We're putting welding cells in the hands of our own site crews, and I need you to design the cell: a cart that one person pushes, with a six-axis collaborative arm, a 500 A MIG/MAG set and everything that set needs except gas and mains. We'll need about 300 a year. The crews weld brackets and pipes at bench height one day and large steel structures the next. For the large ones, two people lift the arm off the cart and stand it on the steel, so arm plus whatever it stands on must stay under 40 kg. No drilling into the customer's work, and it mustn't shift if the power fails.

The arm carries 5 kg, torch included, anywhere in its reach, and its joints turn at 180°/s. I want at least 800 mm from shoulder to wrist. The tool face is ISO 9409-1-50-4-M6, so our other tools fit. Parked with the arm folded and the mains unplugged, the cart gets a floor bay of 1.5 by 1 m, and it can weigh 250 kg at most. There's one 400 V three-phase outlet per bay, good for 26 kW. Expect dust, spatter and rough concrete indoors. Welding current must never find its way through the arm. Emergency stops have to meet ISO 13849-1 category 3, and if someone is pinned, one person must be able to free them even with the mains dead.

We run these ourselves and pay for every repair. I don't want arms sent away for weeks: a fitter should swap a bad joint on site with hand tools. Aim for €16,000 a cell to build, welding set included.

# The design

**What the numbers ask for**

Three demands pull against each other: 5 kg at full reach, an arm that two people can lift, and repairs on site. I settle the arm first, because the cart follows from it.

Buying a finished arm would be quickest, but its repairs would then go back to its maker. I design our own around bought gears, motors, brakes and encoders. To hold the price, there is one joint layout in two sizes, three of each per arm. That makes at least 900 a year of every joint piece that we make, enough to pay for casting moulds and injection moulds. The larger J2 and J4 that I ask for below leave 600 a year of the shared pieces and 300 of each new one, so the moulds are to be costed again.

The links are 425 and 395 mm with a 102 mm wrist offset, so shoulder to wrist centre is 922 mm. Stretched level, the shoulder joint J2 carries the upper arm with its two joints (10.4 kg at 0.21 m), the forearm (2.8 kg at 0.62 m), two wrist links (3.2 kg at 0.9 m) and the tool end (0.4 kg at 0.92 m), about 70 N m. The full 5 kg at 0.92 m adds 45, making 115 N m, and about 2 more if the wrist is turned to put the tool face at 0.96 m. With only the 1.2 kg handle and torch it is about 81.

**Four gears big enough, two too small**

For J1 to J3 I take a size 25 strain wave gear, 100:1, rated 67 N m with a 150 N m peak. The full load at full reach is under the peak but well over the rating, and slightly over the 108 N m that I allow as a cycle's average. Size 32 would hold it all day, but the three large joints, under 5 kg each, would about double (1.28³ = 2.1) and take the arm with its base past 40 kg. I keep size 25 for J1 and J3; in J2 it would leave the stretched, fully loaded pose for passing through only.

The motor turns 101 times per joint turn, so 180°/s needs 30 × 101 = 3030 rpm. The winding gives 3100 at 48 V, but 1.1 V lost in the leads would use up the rest, so the real loss is to be worked out and may call for a faster winding. In J2 and J3 the brake holds 2.4 × 101 = 242 N m, twice the worst load. The wrist uses size 14: J4 sees about 10 N m (5 kg at 0.14 m is 7, the links add 3) against 7.8 rated, 28 peak and a 30 N m brake.

Both J2 and J4 fall short of the brief, so J2 must go up to size 32 and J4 to size 17, each with a motor to suit; the other four keep their gears (J3 sees about 54 of its 67 N m with the larger J4, and J5 about 5.5 of its 7.8), but J1 and J5 need wider branches for J2 and J4 to sit on. The model below has none of this yet, and it can't be released before it does. The larger joints add 6 to 7 kg, so the base plate is aluminium: a steel one would weigh 4.5 kg more and bring the lift to about 40 kg. With the heavier J4 (1.3 kg more at 0.82 m) J2 sees about 127 N m, close to the 137 that a size 32 is rated for, so whether the hose fits into the rest is to be checked.

**A joint that a fitter can take off**

The usual way to hold a joint is with screws from inside, which means opening the gear. Instead, eight screws with captive washers wait in the seat. The output flange has keyholes, so the joint goes over the heads and twists on by 14° (18° for the small size). An open spanner tightens the screws through a 6 mm gap that a rubber band then closes. Eight M5 at 6.4 kN hold 8 × 6400 × 0.15 × 0.049 = 376 N m by friction, above the brake's 242. Two steel keys drop into reamed holes and stop the joint turning even if the screws loosen.

Leads pass through a stainless tube in the middle of each joint, 11 mm in the bore (7 in the wrist). They end in screw terminals on the joint's own drive board and plug into the next, so swapping a joint needs no soldering.

The housings are A356 gravity die castings with 4 mm barrel walls (2.7 at the seam end), a generous fillet where barrel meets branch, and turned bores. Milling each from solid would waste most of the block, and 900 a year doesn't earn a pressure die. Output flanges are turned from 7075, because the washers press hard beside the keyholes. Caps are moulded ABS under turned aluminium rings.

Between joints I use turned 6061 tubes, 84 mm outside for the upper arm and 78 for the forearm, bonded and cross-screwed. A cast link would need a long core and a mould of its own. The bond never has to be undone: the screws that hold the upper tube's end pieces stand outside the tube, under rubber covers, so J2 and J3 come off without it. Only the elbow has to bend, so it is sand cast, at 300 a year. The wrist's spigot is left dry and held by four M4 screws, so the whole wrist draws out of the forearm.

**Standing on steel without drilling**

Clamps need an edge in the right place, and bolts need holes. Four switchable magnets of 1.35 kN under a 300 mm square, 10 mm aluminium plate need neither. Against tipping, two of them at 236 mm hold 2 × 1350 × 0.236 = 637 N m, four times a size 25 joint's peak and nearly twice the 330 or so of a size 32.

Twisting is the weak side. Friction gives about 4 × 1350 × 0.17 × 0.167 = 150 N m, while a brake like J2's would put in 242 if power fails in full motion. So J1 gets a 1.2 N m brake, which puts in 1.2 × 101 = 121 N m; J1 stands upright and has hardly any weight to hold. Its spare joint needs a label, which is still to be drawn, so that no fitter puts the strong brake there. On the cart, four pins in the roof stand against two of the magnets. The two that resist each direction take 121 / (2 × 0.118), about 0.5 kN each. They also bring the base back to its place. The roof is 10 mm thick to carry the magnets' flux. On the work there are no pins, so there the arm may run at no more than 250 mm/s.

If the magnets let go there, a strap catches the arm. It is 2 m of aramid webbing, which stands heat and doesn't conduct. An M8 screw holds its steel end on the base plate, and the crew pulls it tight round the work. It reaches round about 1.8 m, which is a girder of 300 by 600 mm; larger steel needs a longer strap under the same screw. On the cart it lies rolled up round the foot.

Acetal shims and ceramic bushes insulate the magnets, and an acetal sleeve insulates the torch, so welding current has no path through the arm.

**Fitting the set into 1.5 m**

The welder is 635 mm deep and the cooler 500. Placed lengthwise, one after the other, behind a 370 mm cabinet they make 1505 mm before there is a handle. I turn both across the cart, which gives a frame of 1150 by 710. The feeder sits on the cooler. Stacking the welder there too would save length, but would lift 45 kg to more than half a metre and the feeder above a metre. The arm stands on the cabinet, with its shoulder axis 703 mm above the floor, right for bench work.

The frame is welded S235 tube, sawn to length, with laser-cut plates: no tooling, and stock from any merchant. Each 60 × 40 × 3 side rail carries half of 200 kg over 1.04 m: 981 × 1.04 / 8 = 127 N m, or 14 MPa. Deck and floor are cut 2 mm small, so that frame error disappears in the weld gap; beside the cabinet floor, sealant fills what is left. Doors and side panels are laser-cut sheet.

Two fixed 125 mm castors lead and two braked swivel castors sit by the push handle. With the arm stretched over the side, 115 N m works against about 180 × 9.81 × 0.27 = 480 N m of cart.

**Power, stops and hoses**

One mains lead feeds the welder, and a 230 V branch from it feeds the control box in the cabinet. The arm gets a 48 V motor bus and a separate 48 V control line for brakes and logic. Both run through two contactors in series, and either contactor alone cuts the drives and sets the brakes. One stop is on the push handle, 890 mm up, and the other on the pendant, which goes with the operator. To free someone, a key puts a battery supply on the control line alone, and the brakes open while the drag button is held.

The torch hose runs outside the arm through two holders on posts, with slack for the joints. Inside, it would need a far bigger bore in every joint.

**Building it**

Weld and coat the frame, fit the castors and seal the cabinet floor, then fit switchgear, doors and panels. Bolt down welder, cooler and feeder. Set the magnetic base against its pins, bolt on the foot, drop the rolled strap over it and screw down the strap's end. Joints are run in on the bench, then twisted on; tubes are bonded in a fixture, leads plugged in and caps closed. Handle, torch and hose come last.

**Check against the brief**

- Reach 800 mm: met, 922.
- 5 kg anywhere in reach: missed as a continuous load. At full stretch J2 sees 115 N m and J4 10, both over rating and under peak, and the hose's weight and a load centred beyond the tool face add to both. Even the torch alone exceeds J2's rating there.
- 180°/s: to be tested under load, since J1 to J3 need 3030 of their motors' 3100 rpm.
- Arm with base under 40 kg: about 29 by estimate (arm 23, torch and handle 1.2, base with strap 4.6), and about 35 with the larger J2 and J4, both without the hose; to be weighed.
- Arm on large steel: missed as drawn, since its lead has only about 0.5 m outside the cabinet and the work lead is shorter still. Both, the handle's lead and the torch hose must be lengthened; how far from the cart will the crews stand the arm?
- Cart under 250 kg: about 200 by estimate, perhaps 20 more; to be weighed.
- Pushed by one person: not shown. The force on rough concrete is to be measured, and bigger wheels fitted if it's too high.
- Bay 1.5 by 1 m: met, about 1.31 by 0.9 with the arm folded, hose and leads included.
- Tool face: met, but the handle's 6 mm dowel is pressed into it and must be pulled for a tool that has its own pin; before release the press fit has to move to the handle's adapter.
- 400 V, 26 kW: missed, since the welder's 38 A alone is 26.3 kVA; full load with the arm moving is to be tested. A 26 kW outlet gives 37.5 A, so the sum already says no: may the welder be capped below 500 A, or will the bays get a larger outlet?
- Staying put in a power cut: on the cart the pins hold it, within 0.2 mm of play. On the work J1's brake puts in 121 N m against about 150 of friction, so by the sum the base stays. The brake's tolerance and the gear's drag can use up those 29 N m, so this is to be tested, and so is how far the arm swings on. Magnet grip on painted or thin steel and the strap's catch are to be tested too. Neodymium weakens for good from about 80 °C, so the base's distance from fresh welds is to be worked out. On steel more than 1.8 m round the strap is too short to catch the arm, and the longer one is still to be added.
- Current kept out of the arm: insulated at both ends; to be tested.
- Category 3 stops: provided for in the arm; to be validated. One data cable alone stops arc and wire, so the welder needs a two-channel stop too, which isn't in the model yet.
- Release without mains: provided for; to be validated, since the arm sinks with its brakes open unless one person holds up to 127 / 0.96, about 130 N, at the tool.
- Joint swap with hand tools: provided for, since every joint comes off singly; to be timed.
- Dust and spatter: the joints are sealed; to be tested, like hose and lead life. The feeder is an open one, so its spool and rolls need a cover, which the model lacks. Steel dust conducts and there is mains in the cabinet, so its side panels have no louvres, panels and doors shut on foam, and sealant fills the 2 mm gaps beside the floor. Only where the right door closes on the left one's lip does metal meet metal. Whether that keeps the dust out, and whether the closed cabinet stays cool, has to be tested.
- €16,000: not costed. The shared joint layout, cast housings, stock-tube frame and bought welding set serve it; J2 and J4 in sizes of their own, at 300 a year each, work against it.

design.py (build123d, millimetres) builds the pieces and their assembly, and ends with product, the parts list, where each made piece names the folder of its shop programs. Its other words: bodies: what moves as one, the first standing still; joins: how the copies of a body hold; joints: a tree, each at 0 in the pose drawn; couples: gears, screws, belts and cables; rolls: how it runs on the floor; cables: drawn only; order: each copy with the way it comes from, and how far; show: about six seconds of the product at work; along: threaded on before the wire is fixed; yearly: how many are made in a year; spec: the ratings, loads, sizes and flows of such a product; drives: what moves each axis; tools: tool points with their payload. Part 1 of 5:

FILE: design.py
"""Cobot welding cart: a six-axis 5 kg arm on a magnetic base, with torch, feeder, cooler and welder on a steel cart."""

from collections import defaultdict
from math import cos, radians, sin, tan
from types import SimpleNamespace

from build123d import *


# ---- Threads and fits
PITCH = {2: 0.4, 2.5: 0.45, 3: 0.5, 4: 0.7, 5: 0.8, 6: 1, 8: 1.25}
CLEAR = {2: 2.4, 2.5: 2.9, 3: 3.4, 4: 4.5, 5: 5.5, 6: 6.6, 8: 9}
CAP_HEAD = {2: (3.8, 1.5), 2.5: (4.5, 2), 3: (5.5, 2.5), 4: (7, 3), 5: (8.5, 4), 6: (10, 5), 8: (13, 6)}  # ISO 4762: across, key
BUTTON_HEAD = {3: (5.7, 1.65, 2), 4: (7.6, 2.2, 2.5), 5: (9.5, 2.75, 3)}  # ISO 7380: across, high, key
HEX_HEAD = {4: (7, 2.8), 5: (8, 3.5), 8: (13, 5.3)}  # ISO 4017: across flats, high
CAPTIVE_WASHER = {4: (8, 0.8), 5: (10, 1)}  # ISO 10673, on a screw to ISO 10644: across, thick
COUNTERSINK = {3: 7, 4: 9.4}
SLIP = 0.04  # off a pilot's diameter
CASE_PLAY = 0.1  # off a motor case's pilot: the wave generator centres the motor before its screws are tightened
BOND = 0.06  # off a bonded shaft's diameter
RETAIN = 0.02  # play of a seat on which a bearing slides or is bonded
LEAD = 0.5  # lead-in chamfer
FINE_LEAD = 0.3

# ---- Cart
CART_LENGTH, CART_WIDTH, CABINET_LENGTH = 1150, 710, 370
TUBE, RAIL_HEIGHT, TUBE_WALL, TUBE_CORNER = 40, 60, 3, 4
CASTOR_HEIGHT, PAD, PAD_THICK = 160, (110, 86), 10
FRAME_BOTTOM = CASTOR_HEIGHT + PAD_THICK
FRAME_TOP = FRAME_BOTTOM + RAIL_HEIGHT
ROOF_TOP = 505
ROOF_THICK = 10  # for the magnets' flux
ROOF_RAIL = TUBE - ROOF_THICK
POST_HEIGHT = ROOF_TOP - TUBE - FRAME_TOP
INNER_WIDTH, BAY = CART_WIDTH - 2 * TUBE, CABINET_LENGTH - 2 * TUBE
RAIL_Y = (CART_WIDTH - TUBE) / 2
OPENING_Z = FRAME_TOP + POST_HEIGHT / 2
DECK_TOP, DECK_THICK, FLOOR_THICK = 223, 3, 4
DECK_LENGTH = CART_LENGTH - TUBE - CABINET_LENGTH
BEARER_X, FLOOR_BEARER_X = (620, 930), 295
WELD_GAP, WALL_LAP = 2, FRAME_TOP - DECK_TOP  # deck and floor lie on bearers and in one corner of their openings, and the gaps opposite take up the frame's error; the back wall overlaps its opening
WALL_THICK, GLAND, GLAND_BORE, GLAND_HEIGHT, GLAND_Y = 2, 16, 10, 22, (70, 110, 160, 200, 245, 280)  # arm, handle, welder's data, mains, stop and pendant
PUSH_TUBE, PUSH_WALL, PUSH_X, PUSH_RISE, PUSH_BEND, PUSH_LEAN, PUSH_REACH = 30, 2, 1095, 475, 75, 65, 60
WHEEL, WHEEL_WIDTH, CASTOR_PLATE, CASTOR_HOLES, CASTOR_SHEET = 125, 37, (100, 85), (80, 60), 4
CASTOR_HUB, CASTOR_AXLE, CASTOR_TRAIL, CASTOR_RACE, CASTOR_CROWN = 44, 10, 38, 64, 15
AXLE_Z = WHEEL / 2 - CASTOR_HEIGHT
PEDAL_PIVOT, CASTOR_SWIVEL = (63, -28), -40
DOOR_THICK, DOOR_GAP, DOOR_SPLIT = 2, 2, 1  # the threads for hinges and panels are jig-drilled after welding
DOOR_WIDTH, DOOR_HEIGHT = (INNER_WIDTH - DOOR_SPLIT) / 2 - DOOR_GAP, POST_HEIGHT - 2 * DOOR_GAP
POST_SCREW = 3  # as thick as a post's wall
HINGE, HINGE_LEAF, HINGE_KNUCKLE, HINGE_PIN, HINGE_HOLE_Y, HINGE_HOLE_Z, HINGE_Z = 40, 1.5, 8, 4, 13, 12, (-75, 62)
LOCK_Y, LOCK_Z, LOCK_BARREL, LOCK_FLATS, LOCK_LENGTH, LOCK_PLUG, LOCK_CAM = 27, -8, 16, 13.5, 16, 11, 30
LOCK_SQUARE, LOCK_TAIL = 6, -LOCK_LENGTH - 2.2
KEY_EYE, KEY_EYE_Z, KEY_RING = 5, 20, (20, 1.2)
MULLION, LIP, FOAM = (10, 25), (24, DOOR_HEIGHT), (3, 25)  # the foam presses the doors out against the lock's cam
DOOR_SEAT, SEAT_FOAM = 9, LOCK_LENGTH - MULLION[0] - DOOR_THICK  # width of the rim on which the doors shut, clear of the hinges' nuts, and its foam when pressed
PANEL_LAP, PANEL_THICK, PANEL_CORNER, PANEL_SEAL = 20, 2, 5, (15, 2)  # the panels lap the frame on foam, whose pressed height the tabs set
PANEL = (BAY + 2 * PANEL_LAP, POST_HEIGHT + 2 * PANEL_LAP)
TAB, TAB_THICK = 26, 10
PANEL_SCREWS = (BAY - TAB, POST_HEIGHT - TAB)

# ---- Welding set and controls
WELDER_AT, WELDER_SIZE, WELDER_FEET = (933, -295), (310, 635, 560), (220, 480)  # the middle of its front
COOLER_AT, COOLER_SIZE, COOLER_FEET = (620, -210), (245, 500, 320), (180, 420)
FEEDER_AT, FEEDER_SIZE, FEEDER_FEET = (630, -120), (220, 400, 305), ((-80, 120), (80, 120), (80, 280), (-20, 280))
CONTROL_BOX, CONTROL_AT, CONTROL_FEET = (180, 245, 44.5), (185, -120), (140, 265)
CONTROL_SOCKETS = dict(stop=-55, mains=-33, arm=-11, welder=11, handle=33, pendant=55)
GEAR_PLATE, GEAR_AT, GEAR_SCREWS, DIN_X, DIN_LENGTH, DIN_SCREWS = (236, 220, 4), (163, 170), (216, 200), (22, -68), 210, 196
CHOPPER, CHOPPER_AT, CHOPPER_SCREWS = (32, 100, 35), (87, -10), 112  # on the gear plate
EARTH_AT, EARTH_COLLAR, EARTH_STUD, EARTH_SHEET, EARTH_LUG, EARTH_CLIP = (295, 285), 2, 10, 0.8, (7.3, 17.8), 30  # M5
WORK_CLAMP_AT, WORK_CLAMP = (500, 270), (50, 30)  # parked on the welder's side
STOP_BOX, STOP_SCREWS = (136, 60, 66), 152
STOP_PLATE, STOP_SET_IN = (200, 60, 3), 65  # across the push handle's corner on the operator's side, 820 above the floor
PENDANT, PENDANT_SCREEN, PENDANT_Y, PENDANT_Z = (268, 210, 60), (217, 136), 60, 680  # hangs behind the welder
PENDANT_RAIL, PENDANT_SCREWS, CRADLE_DROP, CRADLE_SHEET, CRADLE_RIB = (360, 40, 10), 100, 140, 2, 4
PENDANT_RAIL_OFFSET = RAIL_Y + (PUSH_TUBE - PENDANT_RAIL[0]) / 2 - PENDANT_Y  # the rail stands out from the push handle's far leg
COIL, COIL_TURNS, PENDANT_LEAD, STOP_LEAD, HOOK_DROP, HOOK = 200, 6, 7, 6, 175, 12  # the pendant's spare lead, 4 m, on its hook

# ---- Magnetic base
BASE_AT, BASE_PLATE, BASE_THICK, BASE_CORNER = (184, -166), 300, 10, 20
MAGNET, MAGNET_FLATS, MAGNET_HEIGHT, MAGNET_TOP, MAGNET_PITCH, MAGNET_SCREWS, MAGNET_STEM = 52, 46, 35, 13, 236, 36, 14
SHIM, SHIM_BUSH, MAGNET_WASHER = 1, (7, 11, 2), (5.3, 10, 1)  # they insulate each magnet, so that no welding current takes the arm's earth when it stands on the work
ROOF_PIN, ROOF_PIN_PLAY = (10, 20), 0.2
STRAP, STRAP_TURNS, STRAP_END, STRAP_SCREW_Y = (20, 1.5), 4, 3, -130  # it ties the base plate to the work; its steel end, this thick, is held by an M8 screw
BASE_RISE = MAGNET_HEIGHT + SHIM + BASE_THICK
BASE_TOP = ROOF_TOP + BASE_RISE

# ---- Arm
SHOULDER_HEIGHT, UPPER_ARM, FOREARM, WRIST_OFFSET, FLANGE_REACH = 152, 425, 395, 102, 100
ANGLES = (11, 21, -115, 14, -103, -115)  # J1 to J6, from the middle of each range
LIMITS = (175, 175, 160, 175, 175, 175)

# Sockets on the drive boards, and their plugs; mouth: from the middle of the pads
XT30 = SimpleNamespace(name="XT30, 2 poles, 15 A", width=10.2, height=5.2, length=9, mouth=8.15, pins=(-2.5, 2.5), plug=12.4, entry=5.5, finish="yellow plastic", grams=1)
MR30 = SimpleNamespace(name="MR30, 3 poles, 15 A", width=12, height=5.2, length=9, mouth=8.25, pins=(-3.5, 0, 3.5), plug=12.4, entry=5.5, finish="yellow plastic", grams=1.3)
PICO_LOCK = SimpleNamespace(name="Pico-Lock 2.0, 4 poles, 5.5 A", width=12, height=2, length=6.8, mouth=4.2, pins=(), plug=7.5, entry=5, finish="black plastic", grams=0.25)
POWER_PIN_HOLE, POWER_PIN_BACK = 1.9, 5

# A joint's z runs from its seam to its cap
# Gear and output bearing have the stock sizes of hat units 25 and 14: spline, ring, and the screw circles of both.
LARGE = SimpleNamespace(
    name="Large", barrel=118, bore=110, skirt=112.6, length=132, branch=115, branch_z=74, branch_face=62, blend=8,
    pilot=44, port_circle=98, port_screw=5, port_screw_length=18, port_thread=14, dowel=6, flange=8, twist=14,
    size=25, spline=85, raceway=90, spline_pilot=66, teeth=63, spline_top=20, spline_circle=77, ring=110, ring_top=38, brim=3, web=5,
    gear_screw=4, spline_screws=16, spline_screw_length=30, case_screws=12, case_circle=102, case_screw_length=20, wave_hub=36, wave_top=28,
    case=84, nose=46, seal=(25, 35, 5), inner_seal=(20, 26, 4), bearing=(25, 37, 7), bearing_name="6805", front_bearing_z=43, washer=(31, 36.6, 0.5), washer_free=2.5, preload=60,
    stator=70, stack=18, stack_z=57, winding=5, air_gap=51, rotor_bore=40, case_top=83, plate_circle=77, small_screw=3,
    shaft_end=23, shaft_flat=10.5, shaft_shoulder=28, shaft_bore=17, tube=(15, 11), tube_bearing=(15, 21, 4), bush=(10, 12, 7, 18),
    brake=70, brake_height=15, brake_circle=62, encoder=44, pillar=27, board=98, board_hole=18, cap_screw=2, cap_window=97, cap_cord=1.5, wire=2.5,
    terminal_pitch=5, motor_plug=MR30, motor_mouth=-29,
    motor_torque=1.25, motor_rpm=3100, brake_torque=2.4, rated=67, peak=150,
    grams=dict(spline=245, flexspline=135, wave=210, inner=340, outer=385, stator=273, rotor=113, brake=290, disc=35, pillar=5.8, thin_inner=1.1, thin_outer=2.3, bush=0.56, washer=1.17, screw=4.3))
SMALL = SimpleNamespace(
    name="Small", barrel=78, bore=70, skirt=72.6, length=100, branch=76, branch_z=61, branch_face=41, blend=6,
    pilot=36, port_circle=61, port_screw=4, port_screw_length=14, port_thread=10, dowel=4, flange=6, twist=18,
    size=14, spline=50, raceway=52, spline_pilot=38, teeth=35.5, spline_top=13.5, spline_circle=44, ring=70, ring_top=27, brim=2.5, web=4,
    gear_screw=3, spline_screws=8, spline_screw_length=20, case_screws=8, case_circle=64, case_screw_length=16, wave_hub=24, wave_top=21,
    case=58, nose=31, seal=(17, 24, 4), inner_seal=(14, 20, 3), bearing=(17, 26, 5), bearing_name="6803", front_bearing_z=31, washer=(21.4, 25.6, 0.4), washer_free=2.2, preload=40,
    stator=50, stack=8, stack_z=42, winding=4, air_gap=35, rotor_bore=26, case_top=57, plate_circle=54, small_screw=2,
    shaft_end=16, shaft_flat=7.3, shaft_shoulder=19.5, shaft_bore=11.5, tube=(10, 7), tube_bearing=(10, 15, 3), bush=(6, 8, 4, 12),
    brake=46, brake_height=13, brake_circle=40, encoder=32, pillar=25, board=68, board_hole=13, cap_screw=2, cap_window=64, cap_cord=1, wire=1.9,
    terminal_pitch=3.5, motor_plug=PICO_LOCK, motor_mouth=-16.5,
    motor_torque=0.25, motor_rpm=5000, brake_torque=0.3, rated=7.8, peak=28,
    grams=dict(spline=60, flexspline=45, wave=42, inner=95, outer=160, stator=75, rotor=32, brake=120, disc=14, pillar=2.1, thin_inner=0.5, thin_outer=1, bush=0.22, washer=0.49, screw=2.3))
PILOT_DEPTH, SPLINE_PILOT, PLATE_PILOT, PLATE_LIP, BUSH_FLANGE = 2.5, 1.5, 2, 2, 1
GEAR_PILOT, GEAR_PLAY = 2, 0.015  # the output bearing's inner ring centres the circular spline: depth of its recess, and play on the diameter
SPANNER_GAP = 6  # between flange and housing: with the joint band pulled aside, an open spanner reaches the screws that hold the joint
FLANGE_KEY, FLANGE_KEY_PLAY, FLANGE_KEY_SCREW, FLANGE_KEY_DIMPLE = 6, 0.1, (3, 8), 1.5  # height and play of a key's head; its set screw reaches into the flange
TUBE_SHOULDER, SEAL_RELIEF = 1, 0.5  # in the output flange: under the cable tube, and under the motor shaft's nose
WASHER_ROOM, WASHER_PRESS = 1.5, 0.3  # room for the wave washer behind the motor's rear bearing, and how far it is drawn into the plate
ENCODER_HUB, ENCODER_SCREW, ENCODER_SLANT = (3, 3.5), (2, 3), 35  # wall and height of the output ring's hub; its set screw points out of the open housing
BEAD_GROOVE, JOINT_BAND_STRETCH, JOINT_LIP, LIP_PRESS = (2.65, 1.4), 1.2, (2.2, 1.6, 1.1), 0.3  # the lip: how far it leans in, its rise, its height in section
CAP_SQUEEZE = 0.2  # of the cord of a cap's O-ring
CAP_WALL, RING_THICK, RING_NOTCH, CAP_SCREWS, PORT_SCREWS = 1.5, 3, 1.5, 4, 8
BOARD_THICK, READER_THICK, READER_SPACER, BOARD_NOTCH, LEAD_SLOT = 1.6, 1.2, 3, (5.5, 13), 8  # pins and wires are clipped to 1.5 under the board
PILLAR_ANGLE, RATIO = 90, 101
J1_BRAKE = 1.2  # N m; times the ratio it stays below the magnets' friction
for j in (LARGE, SMALL):
    j.rim, j.skirt_z = j.skirt - 0.6, j.flange + SPANNER_GAP
    j.groove = j.rim - 2 * BEAD_GROOVE[1]
    j.keyhole = CAPTIVE_WASHER[j.port_screw][0] + 0.6
    j.dowel_depth, j.dowel_angle = j.dowel + 1, 1.5 * 360 / PORT_SCREWS + j.twist  # under the mouth of the second keyhole
    j.tube_z = TUBE_SHOULDER - PILOT_DEPTH
    j.inner_seal_z = j.flange + SPLINE_PILOT - j.inner_seal[2]
    j.web_z = j.ring_top + j.brim
    j.case_z = j.web_z + j.web
    j.case_pilot = j.case - 4
    j.bearing_seat = j.bearing[1] + RETAIN
    j.floor_z = j.front_bearing_z + j.bearing[2]
    j.seal_z = j.front_bearing_z - j.seal[2] - 1
    j.wave_z = j.flange + SPLINE_PILOT + 1
    j.set_screw_z = (j.spline_top + j.wave_top) / 2
    j.rotor_z, j.rotor_top = j.stack_z - 2, j.stack_z + j.stack + 2
    j.rear_bearing_z = j.case_top - PLATE_PILOT - WASHER_ROOM
    j.brake_z = j.rear_bearing_z + j.bearing[2] + WASHER_ROOM + PLATE_LIP
    j.hub_z = j.brake_z + j.brake_height + 1
    j.shaft_top = j.hub_z + 3
    j.tube_bearing_z = j.shaft_top + 1
    j.reader_z = j.brake_z + j.pillar
    j.track_z = j.reader_z - 1
    j.tube_top = j.track_z + ENCODER_HUB[1]
    j.board_z = j.reader_z + READER_THICK + READER_SPACER
    j.board_top = j.board_z + BOARD_THICK
    j.wire_bend = 3.2 * j.wire
    j.tie_z = j.tube_top + j.wire_bend
    j.cap_circle = (j.barrel + j.bore) / 2
    j.spread = j.board / SMALL.board  # both drive boards have one layout
TERMINALS = dict(tie=(10, 0), power=(22, -1), line=(21.5, 7.7), bus=(-11, 16.5), control=(8.5, 16.5), brake=(-19.5, -21.5), encoder=(-7, 27))  # on the small board; bus: its socket's mouth
TIE_HOLE, TIE_STRAP, BUS_NOTCH_ANGLE = 3, (2.5, 1), 30

FOOT, FOOT_RIM, FOOT_NECK, FOOT_FLARE, FOOT_CIRCLE, FOOT_SEAT, FOOT_POCKET = 149, 6, 70, 260, 132, 12, 13.5
FOOT_HEIGHT = SHOULDER_HEIGHT - LARGE.branch_z
FOOT_THREAD, FOOT_TAIL, FOOT_PLUG = 20, 12, 40
FOOT_COUPLING = SimpleNamespace(width=15, height=5.5, length=12, plug=13, entry=5.5)  # it passes the socket's M20 hole, and comes up through the pilot on its slack
FOOT_COUPLING_X = -22
FOOT_DOWEL, FOOT_DOWEL_DEPTH = (8, 16), 7  # two on the screws' circle
FOOT_SLOT = (9, FOOT_DOWEL[0] + SLIP)  # one dowel stands in a hole, the other in a slot that points at it
FOOT_ROOM, FOOT_SOCKET_Z, FOOT_SOCKET_FACE, FOOT_SOCKET_ANGLE = (108, 84, 64), 34, 58, 0
UPPER_TUBE, UPPER_BORE, UPPER_SEAT, END_FLANGE, END_SPIGOT, CROSS_SCREW_Z = 84, 76, 77, 8, 25, 7
UPPER_LENGTH = UPPER_ARM - 2 * (LARGE.branch_face + END_FLANGE)
BAND_HEIGHT, BAND_SKIRT, BAND_WALL, BAND_STRETCH = 27, 15, 3, 2.2
BAND_LIP = UPPER_TUBE - BAND_STRETCH
FORE_TUBE, FORE_BORE, FORE_SEAT = 78, 70, 71
ELBOW_REACH, ELBOW_COLLAR, ELBOW_WALL, ELBOW_PLATE, ELBOW_SPIGOT, ELBOW_THROAT = 80, 4, 5, 10, 25, 60
FORE_LENGTH = FOREARM - ELBOW_REACH - SMALL.branch_face - 2
WRIST_END_LENGTH, WRIST_SCREW, WRIST_SCREW_Z = ELBOW_SPIGOT + 2, 4, 15
TOOL_BODY, TOOL_NOSE, TOOL_POCKET, TOOL_SIDE_Z, TOOL_SIDE_FACE = 76, 10, 25, -17.5, 36
TOOL_LENGTH = FLANGE_REACH - SMALL.branch_z
TOOL_SEAM_Z, SEAM, INDEX_DOT = -7, 0.5, (2, 0.8)
ISO_FACE, ISO_CIRCLE, ISO_RECESS, ISO_DEPTH, ISO_DOWEL = 63, 50, 31.5, 6, 6  # ISO 9409-1-50-4-M6
DRAG_BUTTON = 12
TOOL_BOARD, TOOL_BOARD_SCREWS, TOOL_SPACER, TOOL_PLUGS = 34, 26, 3, 12.5

# ---- Programming handle and torch: z runs out of the tool flange, and the torch lies toward x
ADAPTER, ADAPTER_SEAT, ADAPTER_SCALLOP = 14, 7, 11
FLUTES, FLUTE, FLUTE_DEPTH = 8, 8, 1.5
BAR_WIDTH, BAR_DEPTH, BAR_LENGTH, BAR_LEAN, BAR_X, BAR_SCREWS = 25, 30, 124, 23, 4, 12
BAR_END = (BAR_X + BAR_LENGTH * sin(radians(BAR_LEAN)), ADAPTER + BAR_LENGTH * cos(radians(BAR_LEAN)))
KEYPAD_AT, KEYPAD_POCKET, LID, LID_SCREWS, BAR_SOCKET_AT = 64, (80, 19, 22), (100, 25, 2), 90, 33
KEYS, KEY_PITCH, KEY_BARREL, KEY_DEPTH, KEY_BOARD, KEY_PLUG = 6, 12.5, 8, 10, (76, 17), -25.5
KEY_FLATS, KEY_PLAY, KEY_NUT = 7, 0.1, (10, 2)  # two flats clock each key within 2 degrees, so that its pins meet the board
TORCH_X, CLAMP_WIDTH, CLAMP_HEIGHT, CLAMP_BACK, CLAMP_FRONT, CLAMP_GAP, CLAMP_SCREWS = 88, 44, 30, 53, 20, 1, (34, 16)
TORCH_BARREL, TORCH_TAIL, HOSE_CUFF, INSULATOR, INSULATOR_COLLAR = 22, 14, (29, 24), 26, (32, 2)
TORCH_PIN, TORCH_PIN_X = (3, 12), -16  # stands half in the clamp, and clocks the insulator and the torch's plastic grip
TORCH_GRIP, TORCH_NUT, NECK, NECK_STRAIGHT, NECK_BEND, NECK_ANGLE, NECK_END, NOZZLE = (38, 36), (17, 16), 14, 30, 100, 35, 55, (18, 60)
STUD, STUD_RELIEF, POST_FLATS = 7, (4.6, 2), (13, 8)  # M6 on each end of a hose post, and flats for a spanner
HOSE, HANDLE_LEAD, HOLDER_POST, HOLDER_BOSS, HOLDER_WIDTH, UPPER_HOLDER_AT, FORE_HOLDER_AT = 32, 6, (16, 22), 11, 24, 211, 183

# ---- M8 panel socket to IEC 61076-2-104 on the tool flange, and its male twin on the handle
SOCKET_SPOTS = [(1.237, 1.237), (-1.237, 1.237), (-1.237, -1.237), (1.237, -1.237)]  # contacts' places, x and y
SOCKET_PIND = 1  # pin diameter of the plug
SOCKET_KEYS = [90]
SOCKET_RIBS = []
SOCKET_KEYW = 0.9
SOCKET_MATE = 8  # inner thread, which takes the screw of a cable plug with pins, pitch 1 mm
SOCKET_CORE = 5.4  # insert diameter
SOCKET_DEEP = 7  # depth of the room for the plug
SOCKET_THREAD = 10  # thread in the panel
SOCKET_FACE = 3  # front end above the seat
SOCKET_TAIL = 12  # housing behind the seat
SOCKET_CUP = 3  # length of the solder ends
SOCKET_L = 18  # length overall
SOCKET_FLANGE = 13  # flange diameter
SOCKET_FZ = 0  # where the flange begins
SOCKET_FT = 3  # flange thickness
SOCKET_PITCH, PLUG_HEIGHT, PLUG_TAIL = 0.75, 26, 22  # the handle's plug is angled
INLET_NOSE = 8  # the handle has pins and its live lead has sleeves, so that this lead cannot enter the tool flange's socket

WHITE, ORANGE, SILVER, BLACK = "#eef0f2 paint", "#e2601a paint", "aluminium", "#1c1c1f plastic"
STEEL, ALLOY = "mild steel S235", "aluminium 6061-T6"
UP, DOWN = (Align.CENTER, Align.CENTER, Align.MIN), (Align.CENTER, Align.CENTER, Align.MAX)
CUT = Mode.SUBTRACT


# ---- Features that many pieces share
def section(*corners):
    """Half section for a revolve about z, from corners (diameter, z) or (diameter, z, chamfer)."""
    spots, points = [Vector(c[0] / 2, c[1]) for c in corners], []
    for k, (corner, spot) in enumerate(zip(corners, spots)):
        beside = (spots[k - 1], spots[(k + 1) % len(spots)])
        points += [spot + (other - spot).normalized() * corner[2] for other in beside] if len(corner) > 2 else [spot]
    return outline(Plane.XZ, points)


def outline(plane, points, corner=0):
    with BuildSketch(plane) as sketch:
        with BuildLine():
            Polyline(*points, close=True)
        make_face()
        if corner:
            fillet(sketch.vertices(), corner)
    return sketch.sketch


def disc(d, z0, z1, mode=Mode.ADD):
    with Locations((0, 0, (z0 + z1) / 2)):
        Cylinder(d / 2, abs(z1 - z0), mode=mode)


def block(x0, x1, y0, y1, z0, z1, mode=Mode.ADD):
    with Locations(((x0 + x1) / 2, (y0 + y1) / 2, (z0 + z1) / 2)):
        Box(abs(x1 - x0), abs(y1 - y0), abs(z1 - z0), mode=mode)


def hexagon(plane, across):
    with BuildSketch(plane) as sketch:
        RegularPolygon(across / 2, 6, major_radius=False)
    return sketch.sketch


def tapped(size, depth):
    """A blind thread along -z, drilled three pitches deeper."""
    disc(size, -depth, 0, CUT)
    disc(tap_drill(size), -depth - 3 * PITCH[size], 0, CUT)


def tap_drill(size):
    return round(size - PITCH[size] + 0.001, 2 if size < 3 else 1)


def on_circle(d, count, start=0, z=0):
    return [(d / 2 * cos(radians(start + 360 * k / count)), d / 2 * sin(radians(start + 360 * k / count)), z) for k in range(count)]


def arc(d, start, sweep):
    return Edge.make_circle(d / 2, start_angle=start, end_angle=start + sweep)


def on_corners(size, z=0, at=(0, 0)):
    return [(at[0] + sx * size[0] / 2, at[1] + sy * size[1] / 2, z) for sx, sy in ((-1, -1), (1, -1), (1, 1), (-1, 1))]


def radial(r, angle, z):
    """A place on a barrel, with its z pointing outward."""
    return Rot(0, 0, angle) * Pos(r, 0, z) * Rot(0, 90, 0)


def port_holes(j, z=0):
    return on_circle(j.port_circle, PORT_SCREWS, 180 / PORT_SCREWS, z)


def case_holes(j, z=0):
    return on_circle(j.case_circle, j.case_screws, 0, z)


def spline_holes(j, z=0):
    """Each flange key stands midway between two of them."""
    return on_circle(j.spline_circle, j.spline_screws, j.dowel_angle + 180 / j.spline_screws, z)


def dowel_holes(j, z=0):
    return on_circle(j.port_circle, 2, j.dowel_angle, z)


def dowel_at(j, z=0):
    return dowel_holes(j, z)[0]


def flange_keys(j):
    """Over the two dowel holes, with x pointing outward."""
    return [Rot(0, 0, j.dowel_angle + turn) * Pos(j.port_circle / 2, 0, 0) for turn in (0, 180)]


def key_dimple(j):
    """Seen from a flange key: where its set screw enters the back of the keyhole."""
    return radial(-j.keyhole / 2, 0, FLANGE_KEY / 2)


def port(j):
    """Threads and dowel holes of a face that takes an output flange with its two keys, or a tube's end piece with one dowel."""
    with Locations(*port_holes(j)):
        tapped(j.port_screw, j.port_thread)
    with Locations(*dowel_holes(j)):
        disc(j.dowel, -j.dowel_depth, 0, CUT)


def branch(j):
    return Location(Plane((j.branch_face, 0, j.branch_z), x_dir=(0, 0, 1), z_dir=(1, 0, 0)))


def flat_bore(j, z):
    """The D-shaped bore of what the motor shaft drives."""
    with BuildSketch(Plane.XY.offset(z)) as sketch:
        Circle(j.shaft_end / 2)
        with Locations((j.shaft_flat + SLIP, 0)):
            Rectangle(j.shaft_end, j.shaft_end, align=(Align.MIN, Align.CENTER), mode=CUT)
    return sketch.sketch


# ---- Joint modules: made pieces
def housing_skin(j, stock=0):
    """The T of barrel and branch, with stock on its three faces."""
    with BuildPart() as skin:
        with Locations((0, 0, j.branch_z)):
            Cylinder(j.barrel / 2, 3 * j.length, rotation=(0, 0, 180))
        with Locations(branch(j)):
            Cylinder(j.branch / 2, 2 * j.branch_face)
        fillet([e for e in skin.edges() if e.geom_type not in (GeomType.CIRCLE, GeomType.LINE)], j.blend)
        block(-j.barrel, j.branch_face + stock, -j.barrel, j.barrel, j.skirt_z - stock, j.length + stock, Mode.INTERSECT)
    return skin.part


def housing_bore(j):
    step = j.ring_top - 8
    return [(j.skirt + 2 * FINE_LEAD, j.skirt_z), (j.skirt, j.skirt_z + 2 * FINE_LEAD), (j.skirt, step), (j.ring, step, LEAD), (j.ring, j.web_z), (j.case_pilot, j.web_z, LEAD),
            (j.case_pilot, j.case_z, LEAD), (j.bore, j.case_z), (j.bore, j.length - FINE_LEAD), (j.bore + 2 * FINE_LEAD, j.length)]


def index_dot(j):
    """The mark by which the joint is set to its zero."""
    return radial(j.barrel / 2, 180, j.skirt_z + 3)


def make_housing(j):
    skin = housing_skin(j)
    with BuildPart() as housing:
        add(skin)
        revolve(section((0, j.skirt_z), *housing_bore(j), (0, j.length)), Axis.Z, mode=CUT)
        with Locations(branch(j)):
            disc(j.pilot, -j.branch_face / 2, 0, CUT)
            Cone(j.pilot / 2, j.pilot / 2 + LEAD, LEAD, align=DOWN, mode=CUT)
            port(j)
        with Locations(*case_holes(j)):
            disc(CLEAR[j.gear_screw], j.web_z, j.case_z, CUT)
        with Locations(*on_circle(j.cap_circle, CAP_SCREWS, 45, j.length)):
            tapped(j.cap_screw, 6)
        with Locations(index_dot(j)):
            disc(INDEX_DOT[0], -INDEX_DOT[1], 0, CUT)
    return housing.part


def flange_section(j):
    top, mouth, relief, floor = j.flange + SPLINE_PILOT, j.bush[1] + 0.4, j.inner_seal[0] + 2, j.inner_seal_z - SEAL_RELIEF
    return section((mouth, -PILOT_DEPTH, FINE_LEAD), (j.pilot - SLIP, -PILOT_DEPTH, LEAD), (j.pilot - SLIP, 0), (j.rim, 0, FINE_LEAD), (j.rim, j.flange, LEAD),
                   (j.spline_pilot - SLIP, j.flange), (j.spline_pilot - SLIP, top, FINE_LEAD), (j.inner_seal[1], top, FINE_LEAD), (j.inner_seal[1], j.inner_seal_z),
                   (relief, j.inner_seal_z), (relief, floor), (j.tube[0], floor, FINE_LEAD), (j.tube[0], j.tube_z), (mouth, j.tube_z))


def make_output_flange(j):
    with BuildPart() as flange:
        revolve(flange_section(j), Axis.Z)
        z0, z1 = (j.flange - BEAD_GROOVE[0]) / 2, (j.flange + BEAD_GROOVE[0]) / 2
        revolve(section((j.groove, z0), (j.skirt, z0), (j.skirt, z1), (j.groove, z1)), Axis.Z, mode=CUT)
        with BuildSketch():  # keyholes: the joint goes over its screws and their washers, and is turned until its keys drop into two of the mouths
            for k in range(PORT_SCREWS):
                SlotArc(arc(j.port_circle, (k + 0.5) * 360 / PORT_SCREWS, j.twist), CLEAR[j.port_screw])
            with PolarLocations((j.port_circle + j.keyhole) / 2, PORT_SCREWS, 180 / PORT_SCREWS + j.twist):
                SlotCenterToCenter(j.keyhole, j.keyhole)
        extrude(amount=j.flange, mode=CUT)
        with Locations(*spline_holes(j)):
            Hole(j.gear_screw / 2)
        with Locations(*[key * key_dimple(j) for key in flange_keys(j)]):
            disc(CLEAR[FLANGE_KEY_SCREW[0]], -FLANGE_KEY_DIMPLE, 1, CUT)
    return flange.part


def flange_key_section(j):
    pin, head, length = j.dowel - RETAIN, j.keyhole - FLANGE_KEY_PLAY, j.dowel_depth - 0.5
    return section((0, -length), (pin, -length, LEAD), (pin, 0), (head, 0, FINE_LEAD), (head, FLANGE_KEY), (0, FLANGE_KEY))


def make_flange_key(j):
    """Its head fills the mouth of a keyhole and its pin stands in the seat, so that the joint can turn neither way."""
    with BuildPart() as key:
        revolve(flange_key_section(j), Axis.Z)
        with Locations(key_dimple(j)):
            disc(FLANGE_KEY_SCREW[0], 0, j.keyhole, CUT)
    return key.part


def joint_band_upper(j):
    """From the outer foot over the thin lip, which leans inward and runs greased on the housing's end with about 5 N, to the crest of the bead."""
    (lean, rise, thick), top, seat = JOINT_LIP, j.skirt_z + LIP_PRESS, j.rim - JOINT_BAND_STRETCH
    lip = [(j.barrel - 0.2, top - rise), (j.barrel - 2 * lean, top), (j.barrel - 2 * lean, top - thick), (j.barrel - lean, top - rise)]
    return [(j.barrel, 0), *lip, (seat + 0.1, j.flange), (seat, j.flange / 2 + 1.2), (j.groove + 0.1, j.flange / 2 + 0.8), (j.groove, j.flange / 2)]


def joint_band_lower(j):
    return [(d, j.flange - z) for d, z in reversed(joint_band_upper(j)[-4:])]


def make_joint_band(j):
    with BuildPart() as band:  # flush with the barrel
        revolve(section(*joint_band_upper(j), *joint_band_lower(j)[1:]), Axis.Z)
    return band.part


def tube_mouths(j):
    return [Pos(0, 0, j.tube_top), Pos(0, 0, j.tube_z) * Rot(180, 0, 0)]


def make_cable_tube(j):
    with BuildPart() as tube:
        disc(j.tube[0] - SLIP, j.tube_z, j.tube_top)
        Hole(j.tube[1] / 2)
        with Locations(*tube_mouths(j)):  # reamed seats of the cable bushes
            CounterSinkHole(j.bush[1] / 2, j.bush[1] / 2 + FINE_LEAD, j.bush[2], 90)
    return tube.part


def case_section(j):
    nose_z, lip, rim, room = j.seal_z - 1.5, j.seal[0] + 2, j.bore - 0.6, j.stator - 2
    return section((lip, nose_z), (j.nose, nose_z, LEAD), (j.nose, j.web_z + 0.5), (j.case_pilot - CASE_PLAY, j.web_z + 0.5, LEAD), (j.case_pilot - CASE_PLAY, j.case_z), (rim, j.case_z, FINE_LEAD),
                   (rim, j.case_z + j.web, FINE_LEAD), (j.case, j.case_z + j.web), (j.case, j.case_top, FINE_LEAD), (j.stator + BOND, j.case_top, FINE_LEAD),
                   (j.stator + BOND, j.stack_z), (room, j.stack_z), (room, j.floor_z), (j.bearing_seat, j.floor_z, FINE_LEAD), (j.bearing_seat, j.front_bearing_z),
                   (j.seal[1], j.front_bearing_z, FINE_LEAD), (j.seal[1], j.seal_z), (lip, j.seal_z))


def make_motor_case(j):
    with BuildPart() as case:
        revolve(case_section(j), Axis.Z)
        with Locations(*case_holes(j)):
            Hole(CLEAR[j.gear_screw] / 2)
        with Locations(*on_circle(j.plate_circle, 3, -PILLAR_ANGLE, j.case_top)):
            tapped(j.small_screw, 6)
        block(-j.case, -j.air_gap / 2, -LEAD_SLOT / 2, LEAD_SLOT / 2, j.case_top - LEAD_SLOT + 1, j.case_top, CUT)  # way out for the motor's leads
    return case.part


def shaft_section(j, stock=0):
    """stock: what the grinder takes off the two bearing seats, and off the nose on which the inner seal runs."""
    end, seat, rotor, collar = j.shaft_end - SLIP, j.bearing[0] + 0.01 + stock, j.rotor_bore - BOND, j.rotor_bore + 3
    lead, nose = FINE_LEAD + stock / 2, j.inner_seal[0] + stock
    return section((j.shaft_bore, j.inner_seal_z), (nose, j.inner_seal_z, LEAD + stock / 2), (nose, j.wave_z),
                   (end, j.wave_z, FINE_LEAD), (end, j.wave_top), (seat, j.wave_top, lead), (seat, j.floor_z), (j.shaft_shoulder, j.floor_z),
                   (j.shaft_shoulder, j.rotor_z - 2), (collar, j.rotor_z - 2), (collar, j.rotor_z), (rotor, j.rotor_z), (rotor, j.rotor_top, LEAD), (j.shaft_shoulder, j.rotor_top),
                   (j.shaft_shoulder, j.rear_bearing_z), (seat, j.rear_bearing_z), (seat, j.brake_z, lead), (end, j.brake_z), (end, j.shaft_top, FINE_LEAD), (j.shaft_bore, j.shaft_top))


def make_motor_shaft(j):
    with BuildPart() as shaft:
        revolve(shaft_section(j), Axis.Z)
        for z0, z1 in ((j.wave_z, j.wave_top), (j.brake_z, j.shaft_top)):  # flats for wave generator, brake disc and encoder
            block(j.shaft_flat, j.shaft_end, -j.shaft_end, j.shaft_end, z0, z1, CUT)
    return shaft.part


def plate_section(j):
    lip, boss, pilot, under = j.washer[0] + 1, j.bearing[1] + 5, j.stator + BOND - SLIP, j.case_top - PLATE_PILOT
    return section((j.bearing_seat, j.rear_bearing_z, FINE_LEAD), (boss, j.rear_bearing_z, FINE_LEAD), (boss, under), (pilot, under, FINE_LEAD), (pilot, j.case_top), (j.case, j.case_top),
                   (j.case, j.brake_z, FINE_LEAD), (lip, j.brake_z), (lip, j.brake_z - PLATE_LIP), (j.bearing_seat, j.brake_z - PLATE_LIP))


def make_bearing_plate(j):
    with BuildPart() as plate:
        revolve(plate_section(j), Axis.Z)
        with Locations(*on_circle(j.plate_circle, 3, -PILLAR_ANGLE, j.brake_z)):
            Hole(CLEAR[j.small_screw] / 2)
        with Locations(*on_circle(j.plate_circle, 3, PILLAR_ANGLE, j.brake_z), *on_circle(j.brake_circle, 3, 0, j.brake_z)):
            Hole(j.small_screw / 2)
    return plate.part


def drive_board_outline(j):
    with BuildSketch() as sketch:
        Circle(j.board / 2)
        with Locations(*[Rot(0, 0, angle) * Pos(j.board / 2, 0) for angle in (BUS_NOTCH_ANGLE, 180)]):  # the leads come up through these notches, plug first
            RectangleRounded(2 * BOARD_NOTCH[0] * j.spread, BOARD_NOTCH[1] * j.spread, 1.5, mode=CUT)
        Circle(j.board_hole / 2, mode=CUT)
        with Locations(Vector(TERMINALS["tie"]) * j.spread):
            Circle(TIE_HOLE / 2, mode=CUT)
    return sketch.sketch


def drive_board_blank(j):
    with BuildPart() as board:
        extrude(drive_board_outline(j), BOARD_THICK)
        with Locations(*on_circle(j.plate_circle, 3, PILLAR_ANGLE)):
            Hole((j.small_screw + 0.2) / 2)
    return board.part


def make_drive_board(j):
    blank = drive_board_blank(j)
    with BuildPart() as board:
        add(blank)
        with Locations(*[socket * Pos(-kind.mouth - POWER_PIN_BACK, y, 0) for socket, kind in ((bus_socket(j), XT30), (motor_socket(j), j.motor_plug)) for y in kind.pins]):
            Hole(POWER_PIN_HOLE / 2)
    return board.part


def bus_socket(j):
    """The socket's mouth, with x pointing out of it: it faces across the board."""
    return Pos(Vector(TERMINALS["bus"]) * j.spread) * Pos(0, 0, j.board_top)


def motor_socket(j):
    return Pos(j.motor_mouth, 0, j.board_top) * Rot(0, 0, 180)


def cap_outside(j):
    top = CAP_WALL + RING_THICK
    return [(j.barrel, 0), (j.barrel, CAP_WALL), (j.cap_window - 0.3, CAP_WALL), (j.cap_window - 0.5, top, LEAD), (0, top)]


def cap_inside(j):
    lip, depth = j.bore - 2 * j.cap_cord * (1 - CAP_SQUEEZE), j.cap_cord + 1.5  # carries the O-ring
    return [(0, RING_THICK), (j.cap_window - 4, RING_THICK, LEAD), (j.cap_window - 3.5, 0), (lip - 2.6, 0), (lip - 2.5, -depth), (lip, -depth, FINE_LEAD), (lip, 0)]


def make_cap(j):
    with BuildPart() as cap:
        revolve(section(*cap_outside(j), *cap_inside(j)), Axis.Z)
        with Locations(*on_circle(j.cap_circle, CAP_SCREWS, 45)):
            Hole(CLEAR[j.cap_screw] / 2)
    return cap.part


def ring_section(j):
    return section((j.cap_window, 0), (j.barrel, 0), (j.barrel, RING_THICK, 1), (j.cap_window, RING_THICK, FINE_LEAD))


def make_cap_ring(j):
    with BuildPart() as ring:
        revolve(ring_section(j), Axis.Z)
        with BuildSketch(Plane.XY.offset(RING_THICK)):  # the screws' heads lie in open notches
            with PolarLocations(j.cap_circle / 2 + 3, CAP_SCREWS, 45):
                SlotCenterToCenter(6, 2 * j.cap_screw + 1)
        extrude(amount=-RING_NOTCH, mode=CUT)
        with Locations(*on_circle(j.cap_circle, CAP_SCREWS, 45)):
            Hole(CLEAR[j.cap_screw] / 2)
    return ring.part


# ---- Joint modules: bought pieces
def make_circular_spline(j):
    with BuildPart() as spline:
        seat, top = j.flange + SPLINE_PILOT + 0.2, j.spline_top + GEAR_PILOT
        revolve(section((j.spline_pilot, j.flange), (j.spline, j.flange, FINE_LEAD), (j.spline, top, FINE_LEAD), (j.teeth + 0.4, top), (j.teeth + 0.4, seat), (j.spline_pilot, seat)), Axis.Z)
        with Locations(*spline_holes(j)):
            Hole(CLEAR[j.gear_screw] / 2)
    return spline.part


def make_flexspline(j):
    with BuildPart() as hat:
        z = j.ring_top + 0.5
        revolve(section((j.teeth - 1, j.wave_z), (j.teeth, j.wave_z), (j.teeth, z), (j.raceway + 1, z), (j.raceway + 1, j.ring_top), (j.ring - SLIP, j.ring_top),
                        (j.ring - SLIP, j.web_z, LEAD), (j.raceway + 1, j.web_z), (j.raceway + 1, z + 0.5), (j.teeth - 1, z + 0.5)), Axis.Z)
        with Locations(*case_holes(j)):
            Hole(CLEAR[j.gear_screw] / 2)
    return hat.part


def make_wave_generator(j):
    with BuildPart() as wave:
        disc(j.teeth - 1.2, j.wave_z, j.spline_top)
        chamfer(wave.edges().filter_by(GeomType.CIRCLE), LEAD)
        disc(j.wave_hub, j.spline_top, j.wave_top)
        extrude(flat_bore(j, 0), j.wave_top, mode=CUT)
        with Locations(radial(0, 0, j.set_screw_z)):
            disc(j.gear_screw, 0, j.wave_hub, CUT)
    return wave.part


def raceway(j, d):
    z, roller = (j.spline_top + j.ring_top) / 2, 1.5
    return [(d, z - roller), (d + 2 * roller, z), (d, z + roller)]


def make_output_bearing_inner(j):
    with BuildPart() as ring:
        recess, floor = j.spline + GEAR_PLAY, j.spline_top + GEAR_PILOT
        revolve(section((j.teeth + 1.5, floor), (recess, floor), (recess, j.spline_top, FINE_LEAD), (j.raceway, j.spline_top), *raceway(j, j.raceway),
                        (j.raceway, j.ring_top - 1), (j.teeth + 1.5, j.ring_top - 1)), Axis.Z)
        with Locations(*spline_holes(j)):
            Hole(CLEAR[j.gear_screw] / 2)
            disc(CAP_HEAD[j.gear_screw][0] + 0.4, j.spline_screw_length + 1, j.ring_top, CUT)
    return ring.part


def make_output_bearing_outer(j):
    with BuildPart() as ring:
        bore = j.raceway + 0.1
        revolve(section((bore, j.spline_top + 1), *raceway(j, bore), (bore, j.ring_top), (j.ring - SLIP, j.ring_top), (j.ring - SLIP, j.spline_top + 1, LEAD)), Axis.Z)
        with Locations(*case_holes(j)):
            Hole(j.gear_screw / 2)
    return ring.part


def make_stator(j):
    with BuildPart() as stator:
        z0, z1, outer, inner = j.stack_z, j.stack_z + j.stack, j.stator - 4, j.air_gap + 2.6
        revolve(section((j.air_gap, z0), (inner, z0), (inner, z0 - j.winding, 1.2), (outer, z0 - j.winding, 1.2), (outer, z0), (j.stator, z0),
                        (j.stator, z1), (outer, z1), (outer, z1 + j.winding, 1.2), (inner, z1 + j.winding, 1.2), (inner, z1), (j.air_gap, z1)), Axis.Z)
        with PolarLocations(j.air_gap / 2, 18, 10):  # slot mouths
            block(-1, 1, -0.6, 0.6, z0, z1, CUT)
    return stator.part


def make_rotor(j):
    with BuildPart() as rotor:
        disc(j.air_gap - 1.2, j.rotor_z, j.rotor_top)
        disc(j.rotor_bore, j.rotor_z, j.rotor_top, CUT)
        with PolarLocations(j.air_gap / 2, 20, 9):  # between the magnets
            block(-2.5, 0, -0.25, 0.25, j.rotor_z, j.rotor_top, CUT)
    return rotor.part


def make_brake(j):
    with BuildPart() as brake:
        z, bore, room = j.brake_z, j.shaft_end + 7, j.brake_circle - 2 * j.small_screw
        revolve(section((bore, z), (j.brake, z), (j.brake, z + j.brake_height, LEAD), (bore, z + j.brake_height), (bore, z + 4.7), (room, z + 4.7), (room, z + 1.8), (bore, z + 1.8)), Axis.Z)
        with Locations(*on_circle(j.brake_circle, 3, 0, z + j.brake_height)):
            CounterBoreHole(CLEAR[j.small_screw] / 2, CAP_HEAD[j.small_screw][0] / 2 + 0.2, j.brake_height - 11)
    return brake.part


def make_brake_disc(j):
    with BuildPart() as rotor:
        disc(j.shaft_end + 5, j.brake_z, j.hub_z)
        disc(j.brake_circle - 2 * j.small_screw - 2, j.brake_z + 2, j.brake_z + 4.5)
        extrude(flat_bore(j, 0), j.hub_z, mode=CUT)
    return rotor.part


def motor_ring_screw(j):
    """The head of the set screw on the motor shaft's flat."""
    return radial(j.shaft_flat + ENCODER_SCREW[1], 0, j.hub_z + 2)


def output_ring_screw(j):
    """The head of the slanted set screw, the rim of whose point bears on the cable tube."""
    (d, length), r = ENCODER_SCREW, (j.tube[0] - SLIP) / 2
    return Pos(r + 0.38 * d * sin(radians(ENCODER_SLANT)), 0, j.track_z + 0.6) * Rot(0, 90 - ENCODER_SLANT, 0) * Pos(0, 0, length)


def make_motor_encoder_ring(j):
    with BuildPart() as ring:
        hub, recess, seat, z = j.shaft_end + 6, j.shaft_end + 9, j.tube_bearing[1] + RETAIN, j.tube_bearing_z + j.tube_bearing[2] - 0.5
        revolve(section((seat - 1.5, j.hub_z), (hub, j.hub_z), (hub, z - 1.5), (j.encoder, z - 1.5), (j.encoder, j.track_z), (recess, j.track_z), (recess, z), (seat, z),
                        (seat, j.tube_bearing_z), (seat - 1.5, j.tube_bearing_z)), Axis.Z)
        extrude(flat_bore(j, 0), j.shaft_top, mode=CUT)
        with Locations(motor_ring_screw(j)):
            disc(ENCODER_SCREW[0], -ENCODER_SCREW[1], 2, CUT)
    return ring.part


def make_output_encoder_ring(j):
    with BuildPart() as ring:
        bore, hub, track, z = j.tube[0], j.tube[0] + 2 * ENCODER_HUB[0], j.shaft_end + 7, j.tube_bearing_z + j.tube_bearing[2]
        revolve(section((bore, z), (bore + 1.5, z), (bore + 1.5, z + 0.5), (track, z + 0.5), (track, j.track_z), (hub, j.track_z), (hub, j.tube_top), (bore, j.tube_top)), Axis.Z)
        with Locations(output_ring_screw(j)):
            disc(ENCODER_SCREW[0], -ENCODER_SCREW[1] - 1.5, 2, CUT)
    return ring.part


def make_encoder_reader(j):
    with BuildPart() as reader:
        with BuildSketch():
            Circle(j.encoder / 2 + 3)
            with PolarLocations(j.plate_circle / 4, 3, PILLAR_ANGLE):
                SlotCenterToCenter(j.plate_circle / 2, 3 * j.small_screw)
            Circle(j.tube[0] / 2 + ENCODER_HUB[0] + 0.5, mode=CUT)
        extrude(amount=READER_THICK)
        for r in (j.encoder / 2 - 2, j.shaft_end / 2 + 1.75):  # a sensor over each ring
            block(-1.5, 1.5, r - 1, r + 1.5, -0.6, 0)
        with Locations(*on_circle(j.plate_circle, 3, PILLAR_ANGLE)):
            disc(2 * j.small_screw, 0, READER_THICK + READER_SPACER)
            Hole((j.small_screw + 0.2) / 2)
    return reader.part


def make_pillar(j):
    with BuildPart() as pillar:
        extrude(hexagon(Plane.XY, {2: 3.5, 3: 5.5}[j.small_screw]), j.pillar)
        disc(j.small_screw, -2 * j.small_screw, 0)
        disc(j.small_screw, j.pillar - 7, j.pillar, CUT)
    return pillar.part


def make_lip_seal(bore, outside, width):
    with BuildPart() as seal:
        revolve(section((bore + 1.5, 0), (outside, 0, FINE_LEAD), (outside, width), (bore + 1.5, width), (bore, width / 2 + 0.3), (bore, width / 2 - 0.3)), Axis.Z)
    return seal.part


def ball_track(d, width):
    return [(d, 0.35 * width), (d + 0.3 * width, width / 2), (d, 0.65 * width)]


def make_bearing_inner(bore, outside, width):
    with BuildPart() as ring:
        shoulder = bore + 0.32 * (outside - bore)
        revolve(section((bore, 0, FINE_LEAD), (shoulder, 0), *ball_track(shoulder, width), (shoulder, width), (bore, width, FINE_LEAD)), Axis.Z)
    return ring.part


def make_bearing_outer(bore, outside, width):
    with BuildPart() as ring:
        shield = bore + 0.32 * (outside - bore) + 0.1
        revolve(section((shield, 0), (outside, 0, FINE_LEAD), (outside, width, FINE_LEAD), (shield, width), *ball_track(shield, width)[::-1]), Axis.Z)
    return ring.part


def make_wave_washer(j):
    bore, outside, thick = j.washer
    wave = (WASHER_ROOM + WASHER_PRESS - thick) / 2
    rims = [Edge.make_spline([(x, y, wave + wave * cos(radians(30 * k))) for k, (x, y, _) in enumerate(on_circle(d, 36))], periodic=True) for d in (bore, outside)]
    with BuildPart() as washer:  # three waves
        extrude(Face.make_surface_from_curves(*rims), amount=thick, dir=(0, 0, 1))
    return washer.part


def make_lead_tie(j):
    """A cable tie whose foot snaps into the drive board: it takes the twist of the joint's lead off the terminals."""
    (width, thick), z = TIE_STRAP, j.tie_z - j.board_top
    with BuildPart() as tie:
        revolve(section((0, -BOARD_THICK - 1.5), (TIE_HOLE - 1, -BOARD_THICK - 1.5), (TIE_HOLE + 0.4, -BOARD_THICK), (TIE_HOLE, -BOARD_THICK), (TIE_HOLE, 0), (5, 0), (5, 1), (2, 1), (2, z), (0, z)), Axis.Z)
        for grown, mode in ((2 * thick, Mode.ADD), (0, CUT)):
            with BuildSketch(Plane.YZ), Locations((0, z)):
                SlotOverall(3 * j.wire + grown, j.wire + grown)
            extrude(amount=width / 2, both=True, mode=mode)
    return tie.part


def plug_nose(kind):
    """Two cut corners key it."""
    wall = kind.height / 6
    y, z0, z1 = kind.width / 2 - wall, wall, kind.height - wall
    return outline(Plane.YZ, [(-y, z0), (y - wall, z0), (y, z0 + wall), (y, z1 - wall), (y - wall, z1), (-y, z1)])

def make_lead_socket(kind):
    with BuildPart() as socket:
        block(-kind.length, 0, -kind.width / 2, kind.width / 2, 0, kind.height)
        extrude(plug_nose(kind), kind.entry, dir=(-1, 0, 0), mode=CUT)
    return socket.part


def make_lead_plug(kind):
    with BuildPart() as plug:
        block(0, kind.plug - kind.entry, -kind.width / 2, kind.width / 2, 0, kind.height)
        extrude(plug_nose(kind), kind.entry, dir=(-1, 0, 0))
    return plug.part


def make_o_ring(j):
    with BuildPart() as ring:
        Torus((j.bore - j.cap_cord) / 2, j.cap_cord / 2)
    return ring.part


def make_cable_bush(j):
    bore, seat, length, flange = j.bush
    with BuildPart() as bush:
        revolve(section((bore, BUSH_FLANGE - length), (seat, BUSH_FLANGE - length, FINE_LEAD), (seat, 0), (flange, 0), (flange, BUSH_FLANGE), (bore, BUSH_FLANGE, LEAD)), Axis.Z)
    return bush.part


# ---- Links
def foot_section():
    with BuildSketch(Plane.XZ) as sketch:
        with BuildLine():
            neck, rim = (LARGE.barrel / 2, FOOT_NECK), (FOOT / 2, FOOT_RIM)
            RadiusArc(rim, neck, FOOT_FLARE)
            Polyline(neck, (LARGE.barrel / 2, FOOT_HEIGHT), (LARGE.pilot / 2 + LEAD, FOOT_HEIGHT), (LARGE.pilot / 2, FOOT_HEIGHT - LEAD), (LARGE.pilot / 2, FOOT_ROOM[2]),
                     (FOOT_ROOM[1] / 2, FOOT_ROOM[2]), (FOOT_ROOM[0] / 2, 0), (FOOT / 2 - LEAD, 0), (FOOT / 2, LEAD), rim)
        make_face()
    return sketch.sketch


FOOT_SOCKET = radial(FOOT_SOCKET_FACE, FOOT_SOCKET_ANGLE, FOOT_SOCKET_Z)
FOOT_DOWELS = on_circle(FOOT_CIRCLE, 2, 90)


def make_foot():
    with BuildPart() as foot:
        revolve(foot_section(), Axis.Z)
        with Locations((0, 0, FOOT_HEIGHT)):
            port(LARGE)
        with Locations(*on_circle(FOOT_CIRCLE, 4, 45)):
            Hole(CLEAR[8] / 2)
            disc(FOOT_POCKET, FOOT_SEAT, FOOT_HEIGHT, CUT)
        with Locations(FOOT_DOWELS[0]):
            disc(FOOT_DOWEL[0] + RETAIN, 0, FOOT_DOWEL_DEPTH, CUT)
        with BuildSketch(), Locations(FOOT_DOWELS[1]):
            SlotOverall(*FOOT_SLOT, rotation=90)
        extrude(amount=FOOT_DOWEL_DEPTH, mode=CUT)
        with Locations(FOOT_SOCKET):  # M20 x 1.5, spot-faced
            disc(28, 0, 15, CUT)
            disc(FOOT_THREAD, -25, 0, CUT)
    return foot.part


def upper_tube_section():
    seat, top = END_SPIGOT + 1, UPPER_LENGTH
    return section((UPPER_SEAT, 0, LEAD), (UPPER_TUBE, 0), (UPPER_TUBE, top), (UPPER_SEAT, top, LEAD), (UPPER_SEAT, top - seat), (UPPER_BORE, top - seat - 1), (UPPER_BORE, seat + 1), (UPPER_SEAT, seat))


UPPER_CROSS = [radial(UPPER_TUBE / 2, a, z) for z in (CROSS_SCREW_Z, UPPER_LENGTH - CROSS_SCREW_Z) for a in range(45, 360, 90)]


def make_upper_tube():
    with BuildPart() as tube:
        revolve(upper_tube_section(), Axis.Z)
        with Locations(*UPPER_CROSS):  # under the bands
            CounterSinkHole(CLEAR[4] / 2, COUNTERSINK[4] / 2, 8, 90)
    return tube.part


def upper_end_section():
    j, top = LARGE, END_FLANGE + END_SPIGOT
    rim = j.barrel - 2 * BAND_WALL
    return section((j.pilot - 6, -PILOT_DEPTH, 1), (j.pilot - SLIP, -PILOT_DEPTH, LEAD), (j.pilot - SLIP, 0), (rim, 0, LEAD), (rim, END_FLANGE, LEAD), (UPPER_SEAT - BOND, END_FLANGE),
                   (UPPER_SEAT - BOND, top, 1), (UPPER_SEAT - 14, top, 1), (UPPER_SEAT - 14, END_FLANGE), (j.pilot - 6, END_FLANGE, 1))


def make_upper_end_piece():
    with BuildPart() as end:
        revolve(upper_end_section(), Axis.Z)
        with Locations(*port_holes(LARGE)):
            Hole(CLEAR[LARGE.port_screw] / 2)
        with Locations(dowel_at(LARGE)):
            Hole((LARGE.dowel + 0.1) / 2)
        with Locations(*[Pos(0, 0, END_FLANGE) * place for place in UPPER_CROSS[:4]]):
            disc(4, -14, 0, CUT)
    return end.part


def band_outside():
    return [(LARGE.barrel, 0), (LARGE.barrel - 1, BAND_SKIRT, 2), (UPPER_TUBE + 4, BAND_HEIGHT), (BAND_LIP, BAND_HEIGHT)]


def band_inside():
    rim = LARGE.barrel - 2 * BAND_WALL - BAND_STRETCH
    return [(BAND_LIP, BAND_HEIGHT - BAND_WALL), (rim, BAND_SKIRT - 1.5), (rim, 0)]


def make_band():
    with BuildPart() as band:
        revolve(section(*band_outside(), *band_inside()), Axis.Z)
    return band.part


ELBOW_END = Location(Plane((ELBOW_REACH, 0, -LARGE.branch_face), x_dir=(0, 0, 1), z_dir=(1, 0, 0)))
ELBOW_CROSS = [radial(FORE_TUBE / 2, a, ELBOW_SPIGOT / 2) for a in (0, 90, 270)]
WRIST_CROSS = [radial(FORE_TUBE / 2, a, FORE_LENGTH + 2 - WRIST_SCREW_Z) for a in range(0, 360, 90)]


def elbow_bend(wall=0):
    """The quarter bend from J3's barrel down to the forearm's tube: circles between an inner and an outer quarter ellipse."""
    r0, r1, drop = LARGE.barrel / 2, FORE_TUBE / 2, LARGE.branch_face - ELBOW_COLLAR
    with BuildPart() as bend:
        rings = []
        for angle in range(0, 91, 10):
            c, s = cos(radians(angle)), sin(radians(angle))
            inner = Vector(ELBOW_REACH - (ELBOW_REACH - r0) * c, 0, -ELBOW_COLLAR - (drop - r1) * s)
            outer = Vector(ELBOW_REACH - (ELBOW_REACH + r0) * c, 0, -ELBOW_COLLAR - (drop + r1) * s)
            across = inner - outer
            plane = Plane((inner + outer) / 2, x_dir=across, z_dir=across.cross(Vector(0, 1, 0)))
            rings.append(Wire([Edge.make_circle(across.length / 2 - wall, plane, start, start + 90) for start in range(0, 360, 90)]))
        add(Solid.make_loft(rings))
    return bend.part


def elbow_room():
    bend = elbow_bend(ELBOW_WALL)
    with BuildPart() as room:
        add(bend)
        split(bisect_by=Plane.XY.offset(-ELBOW_PLATE), keep=Keep.BOTTOM)
        split(bisect_by=Plane.YZ.offset(ELBOW_REACH - ELBOW_WALL), keep=Keep.BOTTOM)
    return room.part


def make_elbow():
    bend, room = elbow_bend(), elbow_room()
    with BuildPart() as elbow:
        add(bend)
        disc(LARGE.barrel, -ELBOW_COLLAR, 0)
        add(room, mode=CUT)
        with Locations(ELBOW_END):
            disc(FORE_SEAT - BOND, 0, ELBOW_SPIGOT)
            chamfer(elbow.edges().sort_by(Axis.X)[-1], LEAD)
            disc(ELBOW_THROAT, -ELBOW_WALL, ELBOW_SPIGOT, CUT)
        with Locations(*[ELBOW_END * place for place in ELBOW_CROSS]):
            disc(3, -12, 0, CUT)
        disc(LARGE.pilot, -ELBOW_PLATE, 0, CUT)
        Cone(LARGE.pilot / 2, LARGE.pilot / 2 + LEAD, LEAD, align=DOWN, mode=CUT)
        port(LARGE)
    return elbow.part
